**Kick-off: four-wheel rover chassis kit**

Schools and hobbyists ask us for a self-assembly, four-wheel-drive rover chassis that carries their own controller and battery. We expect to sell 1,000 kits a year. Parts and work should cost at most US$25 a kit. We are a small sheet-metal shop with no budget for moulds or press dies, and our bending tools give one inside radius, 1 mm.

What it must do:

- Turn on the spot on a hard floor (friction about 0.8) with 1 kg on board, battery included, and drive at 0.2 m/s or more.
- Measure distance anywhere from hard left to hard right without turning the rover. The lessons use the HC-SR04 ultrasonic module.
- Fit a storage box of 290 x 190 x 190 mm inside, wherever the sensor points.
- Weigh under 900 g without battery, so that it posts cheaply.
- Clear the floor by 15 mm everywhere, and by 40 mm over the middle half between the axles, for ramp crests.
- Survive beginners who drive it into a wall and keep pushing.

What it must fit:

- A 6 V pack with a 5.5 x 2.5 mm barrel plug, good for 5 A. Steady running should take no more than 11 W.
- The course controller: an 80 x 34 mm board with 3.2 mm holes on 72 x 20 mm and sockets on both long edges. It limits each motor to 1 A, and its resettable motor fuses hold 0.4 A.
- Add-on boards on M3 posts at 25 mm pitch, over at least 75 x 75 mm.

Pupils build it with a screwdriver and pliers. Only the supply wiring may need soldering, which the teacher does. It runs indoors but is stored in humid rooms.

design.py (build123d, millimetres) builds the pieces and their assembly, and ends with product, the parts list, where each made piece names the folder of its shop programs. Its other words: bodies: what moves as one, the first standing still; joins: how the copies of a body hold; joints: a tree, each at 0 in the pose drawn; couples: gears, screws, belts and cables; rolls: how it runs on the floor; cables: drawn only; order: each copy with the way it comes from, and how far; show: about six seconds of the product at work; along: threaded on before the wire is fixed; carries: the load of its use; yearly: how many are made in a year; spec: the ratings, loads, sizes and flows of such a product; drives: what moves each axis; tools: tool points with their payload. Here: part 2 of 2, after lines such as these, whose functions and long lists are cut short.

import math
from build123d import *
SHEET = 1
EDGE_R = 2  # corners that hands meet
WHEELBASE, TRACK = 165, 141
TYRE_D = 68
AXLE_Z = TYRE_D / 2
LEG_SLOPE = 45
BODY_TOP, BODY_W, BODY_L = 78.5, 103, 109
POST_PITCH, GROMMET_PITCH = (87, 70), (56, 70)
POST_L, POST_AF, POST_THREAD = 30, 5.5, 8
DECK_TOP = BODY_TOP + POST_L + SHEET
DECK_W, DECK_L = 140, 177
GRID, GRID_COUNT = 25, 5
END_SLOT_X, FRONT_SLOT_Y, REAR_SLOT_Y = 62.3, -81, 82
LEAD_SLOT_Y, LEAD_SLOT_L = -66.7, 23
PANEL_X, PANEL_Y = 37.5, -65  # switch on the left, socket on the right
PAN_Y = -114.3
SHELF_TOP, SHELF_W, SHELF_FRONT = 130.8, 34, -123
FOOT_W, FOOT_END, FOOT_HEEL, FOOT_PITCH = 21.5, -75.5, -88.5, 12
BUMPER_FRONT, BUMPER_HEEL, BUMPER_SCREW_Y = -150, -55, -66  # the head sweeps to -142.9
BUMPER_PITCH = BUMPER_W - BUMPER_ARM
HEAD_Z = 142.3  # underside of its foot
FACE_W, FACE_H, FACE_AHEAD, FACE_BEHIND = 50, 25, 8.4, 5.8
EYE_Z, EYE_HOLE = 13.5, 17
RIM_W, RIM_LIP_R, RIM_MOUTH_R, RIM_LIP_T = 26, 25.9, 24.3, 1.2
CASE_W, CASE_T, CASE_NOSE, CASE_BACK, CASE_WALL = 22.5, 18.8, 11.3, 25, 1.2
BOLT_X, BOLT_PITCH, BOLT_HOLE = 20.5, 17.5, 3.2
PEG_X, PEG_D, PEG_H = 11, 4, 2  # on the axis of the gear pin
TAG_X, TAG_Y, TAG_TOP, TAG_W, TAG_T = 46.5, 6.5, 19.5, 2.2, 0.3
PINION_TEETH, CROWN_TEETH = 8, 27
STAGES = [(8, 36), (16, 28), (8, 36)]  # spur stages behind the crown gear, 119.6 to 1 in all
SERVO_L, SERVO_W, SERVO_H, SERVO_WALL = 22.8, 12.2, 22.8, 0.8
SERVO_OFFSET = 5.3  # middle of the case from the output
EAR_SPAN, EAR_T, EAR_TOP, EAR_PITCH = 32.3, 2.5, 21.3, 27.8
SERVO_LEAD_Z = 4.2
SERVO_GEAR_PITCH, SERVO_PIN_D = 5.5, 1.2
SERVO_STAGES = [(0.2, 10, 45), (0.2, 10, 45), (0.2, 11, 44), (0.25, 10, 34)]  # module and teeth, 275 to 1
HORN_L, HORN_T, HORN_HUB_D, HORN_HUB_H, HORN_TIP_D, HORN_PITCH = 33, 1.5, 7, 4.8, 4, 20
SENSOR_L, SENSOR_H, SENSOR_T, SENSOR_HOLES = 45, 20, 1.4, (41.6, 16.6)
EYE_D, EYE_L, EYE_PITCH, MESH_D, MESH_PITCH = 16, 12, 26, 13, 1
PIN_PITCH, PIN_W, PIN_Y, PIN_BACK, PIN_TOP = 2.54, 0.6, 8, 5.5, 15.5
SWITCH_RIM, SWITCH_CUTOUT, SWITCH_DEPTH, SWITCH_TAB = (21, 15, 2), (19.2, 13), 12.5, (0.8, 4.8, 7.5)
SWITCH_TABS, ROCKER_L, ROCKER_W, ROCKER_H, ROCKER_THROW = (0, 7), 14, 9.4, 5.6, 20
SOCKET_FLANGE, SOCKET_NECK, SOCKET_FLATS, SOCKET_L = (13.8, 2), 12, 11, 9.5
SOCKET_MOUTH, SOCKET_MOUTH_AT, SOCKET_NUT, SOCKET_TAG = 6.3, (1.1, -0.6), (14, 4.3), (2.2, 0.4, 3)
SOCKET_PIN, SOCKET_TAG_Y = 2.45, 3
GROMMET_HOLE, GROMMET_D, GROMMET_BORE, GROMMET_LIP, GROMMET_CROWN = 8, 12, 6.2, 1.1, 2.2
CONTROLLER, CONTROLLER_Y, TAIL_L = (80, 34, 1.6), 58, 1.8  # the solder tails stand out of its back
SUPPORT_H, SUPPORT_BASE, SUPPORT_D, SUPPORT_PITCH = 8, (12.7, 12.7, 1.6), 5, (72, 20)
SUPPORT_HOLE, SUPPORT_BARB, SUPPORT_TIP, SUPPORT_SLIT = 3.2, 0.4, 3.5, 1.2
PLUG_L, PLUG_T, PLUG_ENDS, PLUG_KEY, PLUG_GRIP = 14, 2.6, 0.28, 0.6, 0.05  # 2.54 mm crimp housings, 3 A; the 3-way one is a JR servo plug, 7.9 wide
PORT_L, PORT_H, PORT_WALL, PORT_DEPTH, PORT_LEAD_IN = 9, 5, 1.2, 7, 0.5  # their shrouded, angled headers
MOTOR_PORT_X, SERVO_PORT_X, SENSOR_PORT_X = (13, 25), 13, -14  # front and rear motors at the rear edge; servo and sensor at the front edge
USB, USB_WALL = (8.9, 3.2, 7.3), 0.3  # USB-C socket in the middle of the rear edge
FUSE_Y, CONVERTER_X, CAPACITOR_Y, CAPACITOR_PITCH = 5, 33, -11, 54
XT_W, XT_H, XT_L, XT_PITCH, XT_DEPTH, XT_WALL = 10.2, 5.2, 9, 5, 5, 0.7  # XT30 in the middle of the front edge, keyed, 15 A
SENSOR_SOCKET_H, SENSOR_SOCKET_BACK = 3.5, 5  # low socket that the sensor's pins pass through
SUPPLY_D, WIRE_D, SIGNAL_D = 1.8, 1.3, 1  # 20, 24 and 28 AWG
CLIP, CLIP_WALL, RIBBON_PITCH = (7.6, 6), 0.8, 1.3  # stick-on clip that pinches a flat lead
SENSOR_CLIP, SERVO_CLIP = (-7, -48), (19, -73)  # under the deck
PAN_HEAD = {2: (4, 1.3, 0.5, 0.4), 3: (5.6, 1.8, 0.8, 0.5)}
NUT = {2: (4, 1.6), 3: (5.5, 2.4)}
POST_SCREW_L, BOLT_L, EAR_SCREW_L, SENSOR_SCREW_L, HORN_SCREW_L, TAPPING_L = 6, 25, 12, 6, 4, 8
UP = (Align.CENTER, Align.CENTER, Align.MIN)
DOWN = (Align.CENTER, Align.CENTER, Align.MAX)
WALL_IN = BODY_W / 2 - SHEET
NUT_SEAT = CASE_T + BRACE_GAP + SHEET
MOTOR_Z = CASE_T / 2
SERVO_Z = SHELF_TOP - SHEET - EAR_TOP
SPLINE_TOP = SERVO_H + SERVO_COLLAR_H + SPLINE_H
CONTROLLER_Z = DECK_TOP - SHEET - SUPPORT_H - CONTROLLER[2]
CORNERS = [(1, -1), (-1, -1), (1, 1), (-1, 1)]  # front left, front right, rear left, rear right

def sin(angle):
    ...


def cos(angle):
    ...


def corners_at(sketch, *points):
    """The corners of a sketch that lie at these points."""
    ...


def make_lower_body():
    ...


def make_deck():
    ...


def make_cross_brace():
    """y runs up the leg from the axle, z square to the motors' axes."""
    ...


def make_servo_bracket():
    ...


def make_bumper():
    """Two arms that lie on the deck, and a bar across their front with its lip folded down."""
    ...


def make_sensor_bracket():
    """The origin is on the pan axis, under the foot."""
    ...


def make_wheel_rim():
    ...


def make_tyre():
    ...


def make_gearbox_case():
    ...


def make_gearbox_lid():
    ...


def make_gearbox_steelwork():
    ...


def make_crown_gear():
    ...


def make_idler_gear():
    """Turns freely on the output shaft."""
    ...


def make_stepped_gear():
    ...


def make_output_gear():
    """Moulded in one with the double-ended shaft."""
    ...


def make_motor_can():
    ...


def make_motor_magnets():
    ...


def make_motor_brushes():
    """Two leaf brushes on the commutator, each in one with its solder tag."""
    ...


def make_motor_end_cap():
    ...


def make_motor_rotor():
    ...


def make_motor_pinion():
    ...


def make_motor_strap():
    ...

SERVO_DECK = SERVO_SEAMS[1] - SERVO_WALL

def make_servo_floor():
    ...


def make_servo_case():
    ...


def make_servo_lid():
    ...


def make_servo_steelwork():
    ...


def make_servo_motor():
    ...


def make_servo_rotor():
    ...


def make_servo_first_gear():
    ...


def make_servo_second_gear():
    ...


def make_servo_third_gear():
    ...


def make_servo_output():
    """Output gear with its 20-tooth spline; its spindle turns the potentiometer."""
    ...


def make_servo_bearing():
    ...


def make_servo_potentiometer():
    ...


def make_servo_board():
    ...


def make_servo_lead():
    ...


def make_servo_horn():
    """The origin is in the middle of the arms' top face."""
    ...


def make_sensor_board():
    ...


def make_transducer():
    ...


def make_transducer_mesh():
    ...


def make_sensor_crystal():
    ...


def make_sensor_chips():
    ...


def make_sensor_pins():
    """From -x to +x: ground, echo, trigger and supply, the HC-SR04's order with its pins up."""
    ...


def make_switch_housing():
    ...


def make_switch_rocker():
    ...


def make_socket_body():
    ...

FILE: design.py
def make_socket_contacts():
    with BuildPart() as contacts:
        with Locations((*SOCKET_MOUTH_AT, SOCKET_FLANGE[1] - 10)):
            Cylinder(SOCKET_PIN / 2, 9, align=UP)
        fillet(contacts.edges().sort_by(Axis.Z)[-1], 0.6)
        with Locations((0, SOCKET_TAG_Y, -SOCKET_L)), GridLocations(SOCKET_NECK / 2, 0, 2, 1):
            Box(*SOCKET_TAG, align=DOWN)
    return contacts.part


def make_socket_nut():
    with BuildPart() as nut:
        with BuildSketch(Plane.XY.offset(-SHEET)):
            RegularPolygon(SOCKET_NUT[0] / 2, 6, major_radius=False)
            Circle(SOCKET_NECK / 2, mode=Mode.SUBTRACT)
        extrude(amount=-SOCKET_NUT[1])
    return nut.part


def make_grommet():
    """The sheet lies between z = 0 and -SHEET; the stepped flange is above it."""
    bore, hole, rim = GROMMET_BORE / 2, GROMMET_HOLE / 2, GROMMET_D / 2
    with BuildPart() as grommet:
        with BuildSketch(Plane.XZ) as section:
            under, step = -SHEET - GROMMET_LIP, 0.65 * GROMMET_CROWN
            Polygon((bore, under), (rim, under), (rim, -SHEET), (hole, -SHEET), (hole, 0), (rim, 0), (rim, step), (rim - 0.9, step), (rim - 0.9, GROMMET_CROWN), (bore, GROMMET_CROWN), align=None)
            fillet(corners_at(section, (bore, under), (rim, under), (rim, step), (rim - 0.9, GROMMET_CROWN), (bore, GROMMET_CROWN)), 0.5)
        revolve(axis=Axis.Z)
    return grommet.part


# The buyer's controller, with its parts facing down, and its plugs

def edge_port(x, side, high=PORT_H):
    """The mouth of a socket at the board's front (-1) or rear (1) edge; z points out of it."""
    return Plane((x, side * CONTROLLER[1] / 2, -high / 2), x_dir=(-side, 0, 0), z_dir=(0, side, 0))


MOTOR_PORTS = [edge_port(i * MOTOR_PORT_X[j > 0], 1) for i, j in CORNERS]
SERVO_PORT, SENSOR_PORT = edge_port(SERVO_PORT_X, -1), edge_port(SENSOR_PORT_X, -1)
PORTS = [*[(port, 2) for port in MOTOR_PORTS], (SERVO_PORT, 3), (SENSOR_PORT, 4)]
INLET, USB_PORT = edge_port(0, -1, XT_H), edge_port(0, 1, USB[1])


def plug_width(ways):
    return ways * PIN_PITCH + PLUG_ENDS


def plug_outline(ways, grip=0.0):
    """Its two bevelled edges are its key."""
    with BuildSketch() as outline:
        Rectangle(plug_width(ways) + grip, PLUG_T + grip)
        chamfer(outline.vertices().group_by(Axis.Y)[0], PLUG_KEY)
    return outline.sketch


def supply_outline(inset):
    """The bevelled end is its key."""
    with BuildSketch() as outline:
        Rectangle(XT_W - 2 * inset, XT_H - 2 * inset)
        chamfer(outline.vertices().group_by(Axis.X)[0], 1.2)
    return INLET * outline.sketch


def make_controller_board():
    with BuildPart() as board:
        Box(*CONTROLLER, align=UP)
        fillet(board.edges().filter_by(Axis.Z), EDGE_R)
        with GridLocations(*SUPPORT_PITCH, 2, 2):
            Hole(SUPPORT_HOLE / 2)
    return board.part


def make_controller_chips():
    with BuildPart() as chips:
        Box(7, 7, 1.2, align=DOWN)  # microcontroller
        for port in MOTOR_PORTS:
            with Locations((port.origin.X, FUSE_Y)):
                Box(4.5, 3.2, 1, align=DOWN)  # resettable fuse
            with Locations((port.origin.X, 0)):
                Box(1.6, 3.2, 0.6, align=DOWN)  # sense resistor
        with GridLocations(sum(MOTOR_PORT_X), 0, 2, 1):
            Box(6.4, 5, 1.2, align=DOWN)  # a twin bridge for each side
        with Locations((0, FUSE_Y + 1.5)):
            Box(3, 3, 1, align=DOWN)  # USB to serial
        with Locations((CONVERTER_X, 0)):
            Box(6, 6, 3, align=DOWN)  # 5 V converter
        with Locations((0, CAPACITOR_Y)), GridLocations(CAPACITOR_PITCH, 0, 2, 1):
            Cylinder(3.15, 5.4, align=DOWN)  # storage on the motor rail
    return chips.part


def make_controller_sockets():
    with BuildPart() as sockets:
        for port, ways in PORTS:
            with Locations(port):
                Box(plug_width(ways) + 2 * PORT_WALL, PORT_H, PORT_L, align=DOWN)
            extrude(port * plug_outline(ways), amount=-PORT_DEPTH, mode=Mode.SUBTRACT)
            loft([port * plug_outline(ways, 2 * PORT_LEAD_IN), port.offset(-PORT_LEAD_IN) * plug_outline(ways)], mode=Mode.SUBTRACT)
        extrude(supply_outline(0), amount=-XT_L)
        extrude(supply_outline(XT_WALL), amount=-XT_DEPTH, mode=Mode.SUBTRACT)
    return sockets.part


def make_controller_metalwork():
    width, high, length = USB
    with BuildPart() as metal:
        with BuildSketch(USB_PORT):
            RectangleRounded(width, high, high / 3)
        extrude(amount=-length)
        with BuildSketch(USB_PORT):
            RectangleRounded(width - 2 * USB_WALL, high - 2 * USB_WALL, high / 3 - USB_WALL)
            Rectangle(6.7, 0.7, mode=Mode.SUBTRACT)  # tongue
        extrude(amount=1 - length, mode=Mode.SUBTRACT)
        for port, ways, pitch, thick in [*[(port, ways, PIN_PITCH, PIN_W) for port, ways in PORTS], (INLET, 2, XT_PITCH, SUPPLY_D)]:
            back = port.offset(1 - PORT_L).origin
            with Locations((back.X, back.Y, CONTROLLER[2])), GridLocations(pitch, 0, ways, 1):
                Cylinder(thick / 2, TAIL_L, align=UP)
    return metal.part


def make_board_support():
    """Sticks to the face z = 0 from below; its slit arrowhead snaps through the board."""
    stem, face = SUPPORT_HOLE / 2 - 0.05, -SUPPORT_H - CONTROLLER[2]
    with BuildPart() as support:
        Box(*SUPPORT_BASE, align=DOWN)
        with BuildSketch(Plane.XZ):
            Polygon((0, 0), (SUPPORT_D / 2, 0), (SUPPORT_D / 2, -SUPPORT_H), (stem, -SUPPORT_H), (stem, face), (SUPPORT_HOLE / 2 + SUPPORT_BARB, face),
                    (SUPPORT_SLIT, face - SUPPORT_TIP), (0, face - SUPPORT_TIP), align=None)
        revolve(axis=Axis.Z)
        with Locations((0, 0, -SUPPORT_H / 3)):
            Box(SUPPORT_SLIT, SUPPORT_D, 2 * SUPPORT_H, align=DOWN, mode=Mode.SUBTRACT)
    return support.part


def plug(ways):
    """Seated, with the socket's mouth at z = 0."""
    with BuildPart() as housing:
        extrude(Plane.XY.offset(-PORT_DEPTH) * plug_outline(ways, PLUG_GRIP), amount=PLUG_L)
    return housing.part


def make_power_plug():
    return plug(2)


def make_servo_plug():
    return plug(3)


def make_sensor_plug():
    return plug(4)


def make_supply_plug():
    with BuildPart() as housing:
        extrude(supply_outline(0), amount=XT_L)
        extrude(supply_outline(XT_WALL - PLUG_GRIP / 2), amount=-XT_DEPTH)
    return housing.part


def make_sensor_socket():
    """Seats on the knees of the sensor's pins. Turned round, its long side would meet the board, so it goes on one way only."""
    with BuildPart() as socket:
        with Locations((0, PIN_Y + PIN_W / 2, -PIN_BACK)):
            with Locations((0, 0, PLUG_T / 2)):
                Box(plug_width(4), SENSOR_SOCKET_H, PLUG_T / 2 + SENSOR_SOCKET_BACK, align=(Align.CENTER, Align.MIN, Align.MAX))
            with GridLocations(PIN_PITCH, 0, 4, 1):
                Box(PIN_W - PLUG_GRIP, SENSOR_SOCKET_H, PIN_W - PLUG_GRIP, align=(Align.CENTER, Align.MIN, Align.CENTER), mode=Mode.SUBTRACT)
    return socket.part


def make_wire_clip():
    """Sticks to the face z = 0 from below; the lead runs along y."""
    with BuildPart() as clip:
        Box(*CLIP, SIGNAL_D + 2 * CLIP_WALL, align=DOWN)
        with Locations((CLIP_WALL, 0, -CLIP_WALL)):
            Box(CLIP[0], CLIP[1], SIGNAL_D, align=DOWN, mode=Mode.SUBTRACT)
        with Locations((CLIP[0] / 2, 0, -CLIP_WALL - SIGNAL_D)):
            Box(CLIP_WALL, CLIP[1], SIGNAL_D / 2, align=(Align.MAX, Align.CENTER, Align.MIN))  # lip
    return clip.part


# Fasteners

def make_post():
    with BuildPart() as post:
        Cylinder(0.59 * POST_AF, POST_L, align=UP)
        chamfer(post.edges().filter_by(GeomType.CIRCLE), 0.08 * POST_AF)
        with BuildSketch():
            RegularPolygon(POST_AF / 2, 6, major_radius=False)
        extrude(amount=POST_L, mode=Mode.INTERSECT)
        with Locations((0, 0, 0), (0, 0, POST_L - POST_THREAD)):
            Cylinder(1.5, POST_THREAD, align=UP, mode=Mode.SUBTRACT)
    return post.part


def slotted_screw(size, length, pointed=False):
    across, high, slot, pitch = PAN_HEAD[size]
    point, tip = (2 * size, 0.2 * size) if pointed else (0.6 * pitch, size / 2 - 0.6 * pitch)
    with BuildPart() as screw:
        with BuildSketch(Plane.XZ) as section:
            Polygon((0, -length), (tip, -length), (size / 2, point - length), (size / 2, 0), (across / 2, 0), (across / 2, high), (0, high), align=None)
            fillet(corners_at(section, (across / 2, high)), 0.3 * high)
        revolve(axis=Axis.Z)
        with Locations((0, 0, high)):
            Box(across, slot, high, mode=Mode.SUBTRACT)
    return screw.part


def hexagon_nut(size):
    flats, high = NUT[size]
    with BuildPart() as nut:
        Cylinder(0.58 * flats, high, align=UP)
        chamfer(nut.edges().filter_by(GeomType.CIRCLE), 0.07 * flats)
        with BuildSketch():
            RegularPolygon(flats / 2, 6, major_radius=False)
        extrude(amount=high, mode=Mode.INTERSECT)
        Hole(size / 2)
    return nut.part


def make_m3_screw():
    return slotted_screw(3, POST_SCREW_L)


def make_motor_bolt():
    """Leg, gearbox, tab, four coats and the nut take 23.4 of its length. A nylon patch under the nut locks it, even when the gearbox has crept."""
    return slotted_screw(3, BOLT_L)


def make_ear_screw():
    return slotted_screw(2, EAR_SCREW_L)


def make_sensor_screw():
    return slotted_screw(2, SENSOR_SCREW_L)


def make_horn_screw():
    return slotted_screw(2, HORN_SCREW_L)


def make_tapping_screw():
    return slotted_screw(2, TAPPING_L, pointed=True)


def make_m3_nut():
    return hexagon_nut(3)


def make_m2_nut():
    return hexagon_nut(2)


# Places

FLIP = Rot(X=180)
MOTORS = [Plane((i * WALL_IN, j * WHEELBASE / 2, AXLE_Z), x_dir=(0, -j * cos(LEG_SLOPE), sin(LEG_SLOPE)), z_dir=(-i, 0, 0)).location for i, j in CORNERS]
WHEELS = [motor * Pos(Z=WALL_IN - TRACK / 2) * FLIP for motor in MOTORS]
BRACES = [Pos(0, j * WHEELBASE / 2, AXLE_Z) * Rot(Z=90 + 90 * j) * Rot(X=LEG_SLOPE) for j in (-1, 1)]
BOLTS = [motor * Pos(BOLT_X, k * BOLT_PITCH / 2) for motor in MOTORS for k in (-1, 1)]
POSTS = [Pos(i * POST_PITCH[0] / 2, j * POST_PITCH[1] / 2) for i, j in CORNERS]
GROMMETS = [Pos(i * GROMMET_PITCH[0] / 2, j * GROMMET_PITCH[1] / 2) for i, j in CORNERS]
FEET = [Pos(-SERVO_OFFSET + k * FOOT_PITCH / 2, FRONT_SLOT_Y) for k in (-1, 1)]
BUMPER_FEET = [Pos(k * BUMPER_PITCH / 2, BUMPER_SCREW_Y) for k in (-1, 1)]
EARS = [Pos(-SERVO_OFFSET + k * EAR_PITCH / 2, PAN_Y) for k in (-1, 1)]
SERVO = Pos(0, PAN_Y, SERVO_Z)
SERVO_PIN, SERVO_DRIVE = SERVO * Pos(X=-SERVO_GEAR_PITCH), SERVO * Pos(X=-2 * SERVO_GEAR_PITCH)
HEAD = Pos(0, PAN_Y, HEAD_Z)
SENSOR = HEAD * Pos(0, SHEET - FACE_AHEAD, EYE_Z) * Rot(X=90)
EYES = [SENSOR * Pos(X=k * EYE_PITCH / 2) for k in (-1, 1)]
SENSOR_CORNERS = [SENSOR * Pos(i * SENSOR_HOLES[0] / 2, j * SENSOR_HOLES[1] / 2) for i, j in CORNERS]
SWITCH, SOCKET = Pos(PANEL_X, PANEL_Y, DECK_TOP), Pos(-PANEL_X, PANEL_Y, DECK_TOP)
BOARD = Pos(0, CONTROLLER_Y, CONTROLLER_Z)
SUPPORTS = [Pos(i * SUPPORT_PITCH[0] / 2, CONTROLLER_Y + j * SUPPORT_PITCH[1] / 2, DECK_TOP - SHEET) for i, j in CORNERS]
CLIPS = [Pos(x, y, DECK_TOP - SHEET) for x, y in (SENSOR_CLIP, SERVO_CLIP)]


def copies(piece, places, offset=Location()):
    return [place * offset * piece for place in places]


if __name__ == "__main__":
    m3_screw, m3_nut, m2_nut, grommet = make_m3_screw(), make_m3_nut(), make_m2_nut(), make_grommet()
    assembly = Compound(children=[
        Location() * make_lower_body(),  # Lower body-1
        Location() * make_deck(),  # Deck-1
        *copies(make_cross_brace(), BRACES),  # Cross brace
        Pos(X=-SERVO_OFFSET) * make_servo_bracket(),  # Servo bracket-1
        Location() * make_bumper(),  # Bumper-1
        HEAD * make_sensor_bracket(),  # Sensor bracket-1
        *copies(make_wheel_rim(), WHEELS),  # Wheel rim
        *copies(make_tyre(), WHEELS),  # Tyre
        *copies(make_gearbox_case(), MOTORS),  # Gearbox case
        *copies(make_gearbox_lid(), MOTORS),  # Gearbox lid
        *copies(make_gearbox_steelwork(), MOTORS),  # Gearbox steelwork
        *copies(make_crown_gear(), MOTORS, Pos(X=PEG_X)),  # Crown gear
        *copies(make_idler_gear(), MOTORS),  # Idler gear
        *copies(make_stepped_gear(), MOTORS, Pos(X=PEG_X)),  # Stepped gear
        *copies(make_output_gear(), MOTORS),  # Output gear
        *copies(make_motor_can(), MOTORS),  # Motor can
        *copies(make_motor_magnets(), MOTORS),  # Motor magnets
        *copies(make_motor_end_cap(), MOTORS),  # Motor end cap
        *copies(make_motor_brushes(), MOTORS),  # Motor brushes
        *copies(make_motor_rotor(), MOTORS),  # Motor rotor
        *copies(make_motor_pinion(), MOTORS),  # Motor pinion
        *copies(make_motor_strap(), MOTORS),  # Motor strap
        *copies(make_motor_bolt(), BOLTS, Pos(Z=-SHEET) * FLIP),  # Motor bolt
        *copies(m3_nut, BOLTS, Pos(Z=NUT_SEAT)),  # M3 nut
        *copies(m3_nut, FEET + BUMPER_FEET, Pos(Z=DECK_TOP - SHEET) * FLIP),  # M3 nut
        *copies(make_post(), POSTS, Pos(Z=BODY_TOP)),  # Post
        *copies(m3_screw, POSTS, Pos(Z=BODY_TOP - SHEET) * FLIP),  # M3 screw
        *copies(m3_screw, POSTS, Pos(Z=DECK_TOP)),  # M3 screw
        *copies(m3_screw, FEET + BUMPER_FEET, Pos(Z=DECK_TOP + SHEET)),  # M3 screw
        *copies(grommet, GROMMETS, Pos(Z=BODY_TOP)),  # Grommet
        *copies(grommet, GROMMETS, Pos(Z=DECK_TOP - SHEET) * FLIP),  # Grommet
        SWITCH * make_switch_housing(),  # Switch housing-1
        SWITCH * make_switch_rocker(),  # Switch rocker-1
        SOCKET * make_socket_body(),  # Socket body-1
        SOCKET * make_socket_contacts(),  # Socket contacts-1
        SOCKET * make_socket_nut(),  # Socket nut-1
        SERVO * make_servo_floor(),  # Servo floor-1
        SERVO * make_servo_case(),  # Servo case-1
        SERVO * make_servo_lid(),  # Servo lid-1
        SERVO * make_servo_steelwork(),  # Servo steelwork-1
        SERVO_DRIVE * make_servo_motor(),  # Servo motor-1
        SERVO_DRIVE * make_servo_rotor(),  # Servo rotor-1
        SERVO_PIN * make_servo_first_gear(),  # Servo first gear-1
        SERVO * make_servo_second_gear(),  # Servo second gear-1
        SERVO_PIN * make_servo_third_gear(),  # Servo third gear-1
        SERVO * make_servo_output(),  # Servo output-1
        SERVO * make_servo_bearing(),  # Servo bearing-1
        SERVO * make_servo_potentiometer(),  # Servo potentiometer-1
        SERVO * make_servo_board(),  # Servo board-1
        SERVO * make_servo_lead(),  # Servo lead-1
        *copies(make_ear_screw(), EARS, Pos(Z=SHELF_TOP)),  # Ear screw
        *copies(m2_nut, EARS, Pos(Z=SHELF_TOP - SHEET - EAR_T) * FLIP * Rot(Z=30)),  # M2 nut
        HEAD * make_servo_horn(),  # Servo horn-1
        HEAD * make_horn_screw(),  # Horn screw-1
        *copies(make_tapping_screw(), [HEAD * Pos(k * HORN_PITCH / 2, 0, SHEET) for k in (-1, 1)]),  # Tapping screw
        SENSOR * make_sensor_board(),  # Sensor board-1
        *copies(make_transducer(), EYES),  # Transducer
        *copies(make_transducer_mesh(), EYES),  # Transducer mesh
        SENSOR * make_sensor_crystal(),  # Sensor crystal-1
        SENSOR * make_sensor_chips(),  # Sensor chips-1
        SENSOR * make_sensor_pins(),  # Sensor pins-1
        *copies(make_sensor_screw(), SENSOR_CORNERS, Pos(Z=SHEET)),  # Sensor screw
        *copies(m2_nut, SENSOR_CORNERS, Pos(Z=-SENSOR_T) * FLIP),  # M2 nut
        SENSOR * make_sensor_socket(),  # Sensor socket-1
        *copies(make_board_support(), SUPPORTS),  # Board support
        BOARD * make_controller_board(),  # Controller board-1
        BOARD * make_controller_chips(),  # Controller chips-1
        BOARD * make_controller_sockets(),  # Controller sockets-1
        BOARD * make_controller_metalwork(),  # Controller metalwork-1
        *copies(make_power_plug(), [BOARD * port.location for port in MOTOR_PORTS]),  # Power plug
        BOARD * SERVO_PORT.location * make_servo_plug(),  # Servo plug-1
        BOARD * SENSOR_PORT.location * make_sensor_plug(),  # Sensor plug-1
        BOARD * make_supply_plug(),  # Supply plug-1
        *copies(make_wire_clip(), CLIPS),  # Wire clip
    ])


def at(place, x=0, y=0, z=0):
    """A point of a placed piece, in the rover's frame."""
    return list((place * Pos(x, y, z)).position)


def way(place, x=0, y=0, z=0):
    return list(Vector(at(place, x, y, z)) - place.position)


def named(piece, *numbers):
    return [f"{piece}-{n}" for n in numbers]


def unit(name, pieces):
    """The pieces of one bought unit: material, finish and grams of each."""
    return {piece: {"bought": name, "material": material, "finish": finish, "grams": grams} for piece, (material, finish, grams) in pieces.items()}


def thread(male, d, pitch, start, end):
    return {"male": male, "d": d, "pitch": pitch, "from": [0, 0, start], "to": [0, 0, end]}


def screw(size, length, grams, extra=""):
    return {"bought": f"slotted pan head screw ISO 1580 M{size} x {length}{extra}", "material": "steel", "finish": "zinc steel", "grams": grams, "threads": [thread(True, size, PAN_HEAD[size][3], 0, -length)]}


def wire(d, colour, *through):
    return {"d": d, "finish": f"{colour} plastic", "through": [list(point) if len(point) == 3 else ["frame", *point] for point in through]}


def into_plug(port, ways, pin):
    """The end of a wire at the back of a plug; the pins count from the rover's right."""
    x, y, z = at(BOARD * port.location, z=PLUG_L - PORT_DEPTH)
    return [x + (pin - (ways - 1) / 2) * PIN_PITCH, y, z], way(port.location, z=-1)


def motor_wire(n, pin):
    """From a motor's tag up through the nearest grommet, back between the decks, and round into its plug. Red is on the same tag of every motor."""
    i, j = CORNERS[n]
    inner = (pin == 0) == (i > 0)
    tag = at(MOTORS[n], TAG_X, (2 * pin - 1) * TAG_Y, TAG_TOP - 0.3)
    upper = tag[2] > at(MOTORS[n], TAG_X)[2]
    x, y = i * GROMMET_PITCH[0] / 2 + (pin - 0.5) * 1.6, j * GROMMET_PITCH[1] / 2
    start = [(-0.5 if inner else -0.4) * i, -j, -0.3 if upper else 0.3]
    end = into_plug(MOTOR_PORTS[n], 2, pin)
    (port_x, port_y, port_z), bend = end[0], 4 * WIRE_D
    run = port_z - 2 * bend
    return wire(WIRE_D, ("red", "black")[pin], (tag, start), ([x, y, BODY_TOP - 2.5], [0, 0, 1]), ([x, y, run - bend], [0, 0, 1]), ([x, y + bend, run], [0, 1, 0]),
                ([port_x, port_y, run], [0, 1, 0]), ([port_x, port_y + bend, run + bend], [0, 0, 1]), end)


def through_clip(n, across):
    """The two ends of a wire's way through a clip."""
    return [(at(CLIPS[n], across, k * CLIP[1] / 2, -CLIP_WALL - SIGNAL_D / 2), [0, 1, 0]) for k in (-1, 1)]


def to_port(port, ways, pin):
    """Along the deck between two rows of its holes, clear above the supply's wires, and down into a plug."""
    return ([port.origin.X + (pin - (ways - 1) / 2) * RIBBON_PITCH, -GRID / 2, DECK_TOP - 4], [0, 1, 0]), into_plug(port, ways, pin)

def servo_wire(pin, colour):
    """From the servo's end, down and back under the deck."""
    shift, x = (pin - 1) * RIBBON_PITCH, SERVO_L / 2 - SERVO_OFFSET + 2.5
    return wire(SIGNAL_D, colour, ([x, PAN_Y - shift, SERVO_Z + SERVO_LEAD_Z], [1, 0, 0]), ([x + 8 + shift, PAN_Y + 9, SERVO_Z + 1], [0, 1, -0.45]),
                ([SERVO_CLIP[0] + shift, -DECK_L / 2, DECK_TOP - 5], [0, 1, 0]), *through_clip(1, shift), *to_port(SERVO_PORT, 3, pin))


def sensor_wire(pin, colour):
    """From the socket, which lies by the pan axis, in a slack bow outside the head's sweep, and down through the deck's lead slot."""
    shift = (pin - 1.5) * RIBBON_PITCH
    start, x = at(SENSOR, (pin - 1.5) * PIN_PITCH, PIN_Y + (PIN_W + SENSOR_SOCKET_H) / 2, -PIN_BACK - SENSOR_SOCKET_BACK), SENSOR_CLIP[0] + shift
    return wire(SIGNAL_D, colour, ("head", start, [0, 1, 0]), ([x, PAN_Y + 38, HEAD_Z + 6], [0, 0.5, -1]), ([x, LEAD_SLOT_Y, DECK_TOP + 2], [0, 0, -1]), ([x, LEAD_SLOT_Y, DECK_TOP - 2], [0, 0, -1]),
                ([x, LEAD_SLOT_Y + 4, DECK_TOP - 6], [0, 1, 0]), *through_clip(0, shift), *to_port(SENSOR_PORT, 4, pin))


def supply_wires():
    """Socket pin to switch, switch to controller, controller to socket sleeve."""
    tag_z, tab_z = DECK_TOP - SOCKET_L - SOCKET_TAG[2] + 1, DECK_TOP - SWITCH_DEPTH - SWITCH_TAB[2] / 2
    pin, sleeve = ([-PANEL_X + k * SOCKET_NECK / 4, PANEL_Y + SOCKET_TAG_Y + SOCKET_TAG[1] / 2, tag_z] for k in (1, -1))
    common, live = ([PANEL_X + x, PANEL_Y + SWITCH_TAB[1] / 2, tab_z] for x in SWITCH_TABS)
    minus, plus = ((at(BOARD * INLET.location, k * XT_PITCH / 2, 0, XT_L), [0, 1, 0]) for k in (-1, 1))
    return [wire(SUPPLY_D, "red", (pin, [0, 1, 0]), ([-GRID, PANEL_Y + 12, tag_z], [1, 0, 0]), ([GRID + 3, PANEL_Y + 12, tag_z], [1, 0, -0.3]), (common, [0, -1, 0])),
            wire(SUPPLY_D, "red", (live, [0, 1, 0]), ([GRID + 5, PANEL_Y + 18, tag_z], [-1, 0.2, 0]), ([XT_PITCH / 2, -GRID, tag_z], [0, 1, 0]), plus),
            wire(SUPPLY_D, "black", (sleeve, [0, 1, 0]), ([-GRID - 2, PANEL_Y + 18, tag_z], [1, 0.2, 0]), ([-XT_PITCH / 2, -GRID, tag_z], [0, 1, 0]), minus)]


SIDES = ["front left", "front right", "rear left", "rear right"]
GEAR_MOTOR = unit("TT gear motor with gearbox 1:120, 3-6 V, 80 rpm, 0.17 N m, shaft on both sides", {
    "Gearbox case": ("ABS", "#e0d01c plastic", 4.6), "Gearbox lid": ("ABS", "#e0d01c plastic", 3.4), "Gearbox steelwork": ("steel", "steel", 1.2),
    "Crown gear": ("acetal", "white plastic", 0.4), "Idler gear": ("acetal", "white plastic", 1.1), "Stepped gear": ("acetal", "white plastic", 0.4),
    "Output gear": ("acetal", "#e6c8dc plastic", 1.7), "Motor can": ("steel", "zinc steel", 6), "Motor magnets": ("ferrite", "dark grey paint", 4),
    "Motor end cap": ("nylon", "#cfcfcf plastic", 0.9), "Motor brushes": ("phosphor bronze", "copper", 0.2), "Motor rotor": ("steel and copper", "copper", 6.2),
    "Motor pinion": ("acetal", "white plastic", 0.1), "Motor strap": ("PC", "clear", 0.3)})
WHEEL = unit(f"five-spoke wheel for a TT gear motor, {TYRE_D} x {RIM_W}, with its tyre", {"Wheel rim": ("ABS", "black plastic", 15), "Tyre": ("rubber NR", "black rubber", 21)})
PAN_SERVO = unit("hobby servo MG90S, metal gearbox, potentiometer, 4.8-6 V, 0.18 N m", {
    "Servo floor": ("nylon", "black plastic", 0.6), "Servo case": ("nylon", "black plastic", 1.1), "Servo lid": ("nylon", "black plastic", 1.5),
    "Servo steelwork": ("steel", "steel", 0.6), "Servo motor": ("steel", "zinc steel", 2.6), "Servo rotor": ("steel and copper", "copper", 1.4),
    "Servo first gear": ("brass", "brass", 0.5), "Servo second gear": ("brass", "brass", 0.5), "Servo third gear": ("brass", "brass", 0.7),
    "Servo output": ("aluminium", "aluminium", 0.8), "Servo bearing": ("steel", "steel", 0.5), "Servo potentiometer": ("phenolic", "#8a5a2b plastic", 0.8),
    "Servo board": ("FR4", "green plastic", 0.6), "Servo lead": ("copper wire in PVC", "#d8502c plastic", 0.1)})
PAN_SERVO["Servo output"]["threads"] = [thread(False, 2, 0.4, SPLINE_TOP, SPLINE_TOP - HORN_SCREW_L - 1)]
RANGER = unit("ultrasonic ranging module HC-SR04, 5 V 15 mA", {
    "Sensor board": ("FR4", "#3038c8 plastic", 2.4), "Transducer": ("aluminium", "aluminium", 2.3), "Transducer mesh": ("steel", "#303030 paint", 0.3),
    "Sensor crystal": ("steel", "nickel", 0.5), "Sensor chips": ("epoxy", "black plastic", 0.6), "Sensor pins": ("brass", "nickel", 0.2)})
DC_SOCKET = unit("short DC barrel socket for a panel, 5.5 x 2.5, M12, 24 V 5 A", {
    "Socket body": ("nylon", "black plastic", 2), "Socket contacts": ("brass", "nickel", 0.5), "Socket nut": ("nylon", "black plastic", 0.3)})
DC_SOCKET["Socket body"]["threads"] = [thread(True, SOCKET_NECK, 1, -SOCKET_L, 0)]
DC_SOCKET["Socket nut"]["threads"] = [thread(False, SOCKET_NECK, 1, -SHEET - SOCKET_NUT[1], -SHEET)]
ROCKER = unit("KCD1 snap-in rocker switch, red, 1-pole, 10 A", {"Switch housing": ("PA66", "black plastic", 2.8), "Switch rocker": ("PA66", "#d01414 plastic", 0.9)})
BUYERS_CONTROLLER = unit("robot controller module, 6 V, ATmega328P with USB-C, two DRV8833 motor drivers limited to 4 x 1 A, resettable motor fuses, 5 V 1.5 A converter", {
    "Controller board": ("FR4", "black plastic", 8), "Controller chips": ("epoxy", "black plastic", 2), "Controller sockets": ("nylon", "black plastic", 2.5), "Controller metalwork": ("brass", "nickel", 1)})

bodies = {"frame": ["Lower body-1"], "rocker": ["Switch rocker-1"],
          "head": ["Servo output-1", "Servo horn-1", "Horn screw-1", "Sensor bracket-1", *named("Tapping screw", 1, 2), *named("Sensor screw", 1, 2, 3, 4), *named("M2 nut", 3, 4, 5, 6),
                   "Sensor board-1", *named("Transducer", 1, 2), *named("Transducer mesh", 1, 2), "Sensor crystal-1", "Sensor chips-1", "Sensor pins-1", "Sensor socket-1"]}
joints = [{"name": "pan", "type": "hinge", "on": "frame", "moves": "head", "at": at(HEAD), "axis": [0, 0, 1], "range": [-90, 90]},
          {"name": "rocker", "type": "hinge", "on": "frame", "moves": "rocker", "at": at(SWITCH), "axis": [0, -1, 0], "range": [0, ROCKER_THROW], "holds_by": ["Switch rocker-1", "Switch housing-1"]}]
couples, joins = [], []
drives = [{"joint": "pan", "by": ["Servo motor-1", "Servo rotor-1"], "rated": 0.06, "peak": 0.18, "speed": 600, "brake": False}]


def follower(name, pieces, point, axis, driver, mate, ratio):
    """A gear on a hinge of its own, which turns with the next one toward the output."""
    bodies[name] = pieces
    joints.append({"name": name, "type": "hinge", "on": "frame", "moves": name, "at": point, "axis": axis})
    couples.append({"follows": name, "drive": driver, "ratio": ratio, "between": [pieces[0], mate]})


for n, (side, motor) in enumerate(zip(SIDES, MOTORS), 1):
    wheel, axle, pin = f"{side} wheel", [1, 0, 0], at(motor, PEG_X)
    bodies[wheel] = [f"{piece}-{n}" for piece in ("Output gear", *WHEEL)]
    joints.append({"name": wheel, "type": "hinge", "on": "frame", "moves": wheel, "at": at(motor), "axis": axle})
    first, second, third = (-large / small for small, large in STAGES)
    follower(f"{side} stepped gear", [f"Stepped gear-{n}"], pin, axle, wheel, f"Output gear-{n}", third)
    follower(f"{side} idler gear", [f"Idler gear-{n}"], at(motor), axle, f"{side} stepped gear", f"Stepped gear-{n}", second)
    follower(f"{side} crown gear", [f"Crown gear-{n}"], pin, axle, f"{side} idler gear", f"Idler gear-{n}", first)
    follower(f"{side} rotor", [f"Motor pinion-{n}", f"Motor rotor-{n}"], at(motor, CASE_BACK, 0, MOTOR_Z), way(motor, -CORNERS[n - 1][0]), f"{side} crown gear", f"Crown gear-{n}", CROWN_TEETH / PINION_TEETH)
    drives.append({"joint": wheel, "by": [f"Motor can-{n}", f"Motor rotor-{n}"], "rated": 0.042, "peak": 0.17, "speed": 480, "brake": False})
    joins.append([f"Wheel rim-{n}", f"Output gear-{n}", "press"])

driver, mate = "pan", "Servo output-1"
for piece, place, (_, small, large) in zip(("Servo third gear", "Servo second gear", "Servo first gear", "Servo rotor"), (SERVO_PIN, SERVO, SERVO_PIN, SERVO_DRIVE), reversed(SERVO_STAGES)):
    follower(piece.lower(), [f"{piece}-1"], at(place, z=SERVO_DECK), [0, 0, 1], driver, mate, -large / small)
    driver, mate = piece.lower(), f"{piece}-1"

PLUGS = [*named("Power plug", 1, 2, 3, 4), "Servo plug-1", "Sensor plug-1", "Supply plug-1"]
joins += [["Switch housing-1", "Deck-1", "snap"],
          *[[f"Grommet-{n}", "Lower body-1" if n <= 4 else "Deck-1", "snap"] for n in range(1, 9)],
          *[[copy, "Deck-1", "glue"] for copy in named("Board support", 1, 2, 3, 4) + named("Wire clip", 1, 2)],
          *[[support, "Controller board-1", "snap"] for support in named("Board support", 1, 2, 3, 4)],
          ["Sensor socket-1", "Sensor pins-1", "press"],
          *[[copy, "Controller sockets-1", "press"] for copy in PLUGS]]


def put(pieces, origin, travel):
    return {"put": pieces, "from": origin, "travel": travel}


def whole(pieces, n=1):
    return [f"{piece}-{n}" for piece in pieces]


ABOVE, BELOW, AHEAD, BEHIND = [0, 0, 1], [0, 0, -1], [0, -1, 0], [0, 1, 0]
# Each motor comes with its lead and plug. The plug, 6 across its corners, is pushed up through the grommet and laid out to the rear before the deck goes on.
order = [{"put": ["Lower body-1"]}, put(named("Grommet", 1, 2, 3, 4), ABOVE, 10), put(named("Post", 1, 2, 3, 4), ABOVE, 10), put(named("M3 screw", 1, 2, 3, 4), BELOW, 15)]
# One hand holds a motor on its leg while the other pins it there with its two bolts. These stand back, flush with the gearboxes, while the brace slides in.
for k, brace in enumerate(BRACES):
    axle = [(n, CORNERS[n - 1][0], (2 * n - 1, 2 * n)) for n in (2 * k + 1, 2 * k + 2)]
    for n, i, pair in axle:
        order += [put(whole(GEAR_MOTOR, n), [-i, 0, 0], 15), put(named("Motor bolt", *pair), [i, 0, 0], 30)]
    order.append({**put([f"Cross brace-{k + 1}"], way(brace, z=1), 35), "aside": {bolt: [i * (BOLT_L - SHEET - CASE_T), 0, 0] for _, i, pair in axle for bolt in named("Motor bolt", *pair)}})
    order += [put(named("M3 nut", *pair), [-i, 0, 0], 10) for _, i, pair in axle]
# The deck is wired on the bench, upside down; once it is on, only the motors' plugs are left, at its open rear end.
order += [
    {"group": "controller", "steps": [{"put": whole(BUYERS_CONTROLLER)}, put(named("Board support", 1, 2, 3, 4), ABOVE, 10)]},
    {"group": "deck", "steps": [
        {"put": ["Deck-1"]}, put(named("Grommet", 5, 6, 7, 8), BELOW, 10), put(whole(ROCKER), ABOVE, 25), put(["Socket body-1", "Socket contacts-1"], ABOVE, 25), put(["Socket nut-1"], BELOW, 20),
        put(["Servo bracket-1"], ABOVE, 10), put(named("M3 screw", 9, 10), ABOVE, 15), put(named("M3 nut", 9, 10), BELOW, 10),
        put(["Bumper-1"], ABOVE, 10), put(named("M3 screw", 11, 12), ABOVE, 15), put(named("M3 nut", 11, 12), BELOW, 10),
        put(whole(PAN_SERVO), BELOW, 20), put(named("Ear screw", 1, 2), ABOVE, 20), {"put": ["M2 nut-1"], "path": [[0, 0, -10], [-10, 0, 0]]}, {"put": ["M2 nut-2"], "path": [[0, 0, -10], [10, 0, 0]]},
        put(named("Wire clip", 1, 2), BELOW, 10), put(["@controller"], BELOW, 20), put(["Supply plug-1", "Servo plug-1", "Sensor plug-1"], AHEAD, 15)]},
    put(["@deck"], ABOVE, 40), put(named("M3 screw", 5, 6, 7, 8), ABOVE, 15), put(named("Power plug", 1, 2, 3, 4), BEHIND, 25),
    {"group": "neck", "steps": [{"put": ["Sensor bracket-1"]}, put(["Servo horn-1"], BELOW, 10), put(named("Tapping screw", 1, 2), ABOVE, 30)]},
    put(["@neck"], ABOVE, 20), put(["Horn screw-1"], ABOVE, 35),
    put([*whole(RANGER), "Transducer-2", "Transducer mesh-2"], BEHIND, 25), put(named("Sensor screw", 1, 2, 3, 4), AHEAD, 15), put(named("M2 nut", 3, 4, 5, 6), BEHIND, 10),
    put(["Sensor socket-1"], ABOVE, 15), *[put(whole(WHEEL, n), [i, 0, 0], 20) for n, (i, _) in enumerate(CORNERS, 1)]]

STEEL_PARTS = {"Lower body": "#9ea2b6 paint", "Deck": "#303030 paint", "Cross brace": "#303030 paint", "Servo bracket": "#303030 paint", "Sensor bracket": "#303030 paint", "Bumper": "#303030 paint"}

product = {
    "name": "Four-wheel-drive rover chassis kit with ultrasonic head",
    "yearly": 1000,
    "pieces": {
        **{piece: {"folder": piece.lower().replace(" ", "_"), "material": "steel DC01", "finish": finish} for piece, finish in STEEL_PARTS.items()},
        **WHEEL, **GEAR_MOTOR, **PAN_SERVO, **RANGER, **ROCKER, **DC_SOCKET, **BUYERS_CONTROLLER,
        "Servo horn": {"bought": "two-armed horn for a micro servo, 20-tooth spline", "material": "nylon", "finish": "black plastic", "grams": 0.4},
        "Post": {"bought": "hexagon standoff M3 x 30, female-female, 5.5 across flats, nickel-plated brass", "material": "brass", "finish": "nickel", "grams": 5.8,
                 "threads": [thread(False, 3, 0.5, 0, POST_THREAD), thread(False, 3, 0.5, POST_L, POST_L - POST_THREAD)]},
        "Grommet": {"bought": "rubber grommet for an 8 mm hole, 1 mm panel", "material": "rubber", "finish": "black rubber", "grams": 0.35},
        "M3 screw": screw(3, POST_SCREW_L, 0.6), "Motor bolt": screw(3, BOLT_L, 1.5, ", with nylon locking patch DIN 267-28"), "Ear screw": screw(2, EAR_SCREW_L, 0.35),
        "Sensor screw": screw(2, SENSOR_SCREW_L, 0.25), "Horn screw": screw(2, HORN_SCREW_L, 0.2),
        "Tapping screw": {"bought": f"slotted pan head tapping screw 2 x {TAPPING_L}", "material": "steel", "finish": "zinc steel", "grams": 0.25, "threads": [thread(True, 2, -0.8, 0, -TAPPING_L)]},
        "M3 nut": {"bought": "ISO4032 M3"}, "M2 nut": {"bought": "ISO4032 M2"},
        "Supply plug": {"bought": "XT30 plug, 2-way, 15 A", "material": "nylon", "finish": "yellow plastic", "grams": 0.9},
        "Wire clip": {"bought": "self-adhesive clip for a flat lead, 7.6 x 6", "material": "nylon", "finish": "black plastic", "grams": 0.1},
        "Board support": {"bought": f"self-adhesive snap-in circuit board support, {SUPPORT_H} high, for a {SUPPORT_HOLE} hole", "material": "nylon", "finish": "black plastic", "grams": 0.5},
        **{piece: {"bought": name, "material": "nylon", "finish": "black plastic", "grams": grams} for piece, name, grams in (
            ("Power plug", "keyed crimp plug, 2-way, 2.54 mm, 3 A", 0.3), ("Servo plug", "JR servo plug, 3-way, 2.54 mm, 3 A", 0.4), ("Sensor plug", "keyed crimp plug, 4-way, 2.54 mm, 3 A", 0.5),
            ("Sensor socket", "low pass-through socket, 4-way, 2.54 mm, on a flat lead", 0.4))},
    },
    "bodies": bodies, "joins": joins, "joints": joints, "couples": couples, "drives": drives,
    "rolls": {"along": AHEAD, "wheels": [[f"{side} wheel", f"Tyre-{n}"] for n, side in enumerate(SIDES, 1)]},
    "tools": [{"on": "Deck-1", "at": [0, GRID / 2, DECK_TOP], "payload_kg": 1}],
    "carries": [{"on": ["Deck-1"], "newtons": 10}],
    # Electrics. The kit has no battery, fuse or controller. The buyer's 6 V pack rides on the deck, plugs into the DC socket, and needs a 5 A fuse of its own.
    # 6 V rail, 1.8 A at the rated torque, 4.85 A at most: socket pin (5 A) -> rocker (10 A; it cuts every drive) -> XT30 -> controller -> socket sleeve, in 20 AWG.
    # Each wheel motor (0.16 A idle, 0.37 A rated, 0.6 A in a loaded turn, 1 A stalled): one DRV8833 bridge of 1.5 A, by a 3 A plug and a 24 AWG pair through the nearest grommet.
    # The four motors are leaded alike, so both wheels of a side turn the same way on one command; the right side is driven with the opposite sign.
    # A 0.2 ohm sense resistor has each bridge chop at 1 A, so neither a fresh pack nor a reversal at full speed draws more.
    # 5 V rail, from the controller's 1.5 A converter: the pan servo (0.8 A stalled), with a pulse output, by its own lead and JR plug; the logic (35 mA);
    # and the HC-SR04 (15 mA), whose supply, trigger, echo and ground run in a flat lead from a socket on its pins: red, grey, white and black from the rover's left, at both ends.
    # The servo reads its own potentiometer. There are no brakes and no wheel encoders. The controller is programmed through its USB socket, from the rear.
    # The kit brings the motors' and the servo's leads; the other wires and plugs and the clips are the buyer's
    # The deck's grid and its four grommets are left free for boards that the buyer sets on top.
    "cables": [*[motor_wire(n, pin) for n in range(4) for pin in (0, 1)], *supply_wires(),
               *[servo_wire(pin, colour) for pin, colour in enumerate(("yellow", "red", "brown"))],
               *[sensor_wire(pin, colour) for pin, colour in enumerate(("black", "white", "grey", "red"))]],
    "order": order,
    "show": [{"move": {"rocker": ROCKER_THROW}, "seconds": 0.4}, {"move": {"roll": 220}, "seconds": 1.4}, {"move": {"pan": 90}, "seconds": 0.7}, {"move": {"pan": -90}, "seconds": 1.2},
             {"move": {"pan": 0}, "seconds": 0.7}, {"move": {"roll": 0}, "seconds": 1.4}, {"move": {"rocker": 0}, "seconds": 0.4}],
    "spec": {"grams": 750, "volts": 6, "watts": 11},
}
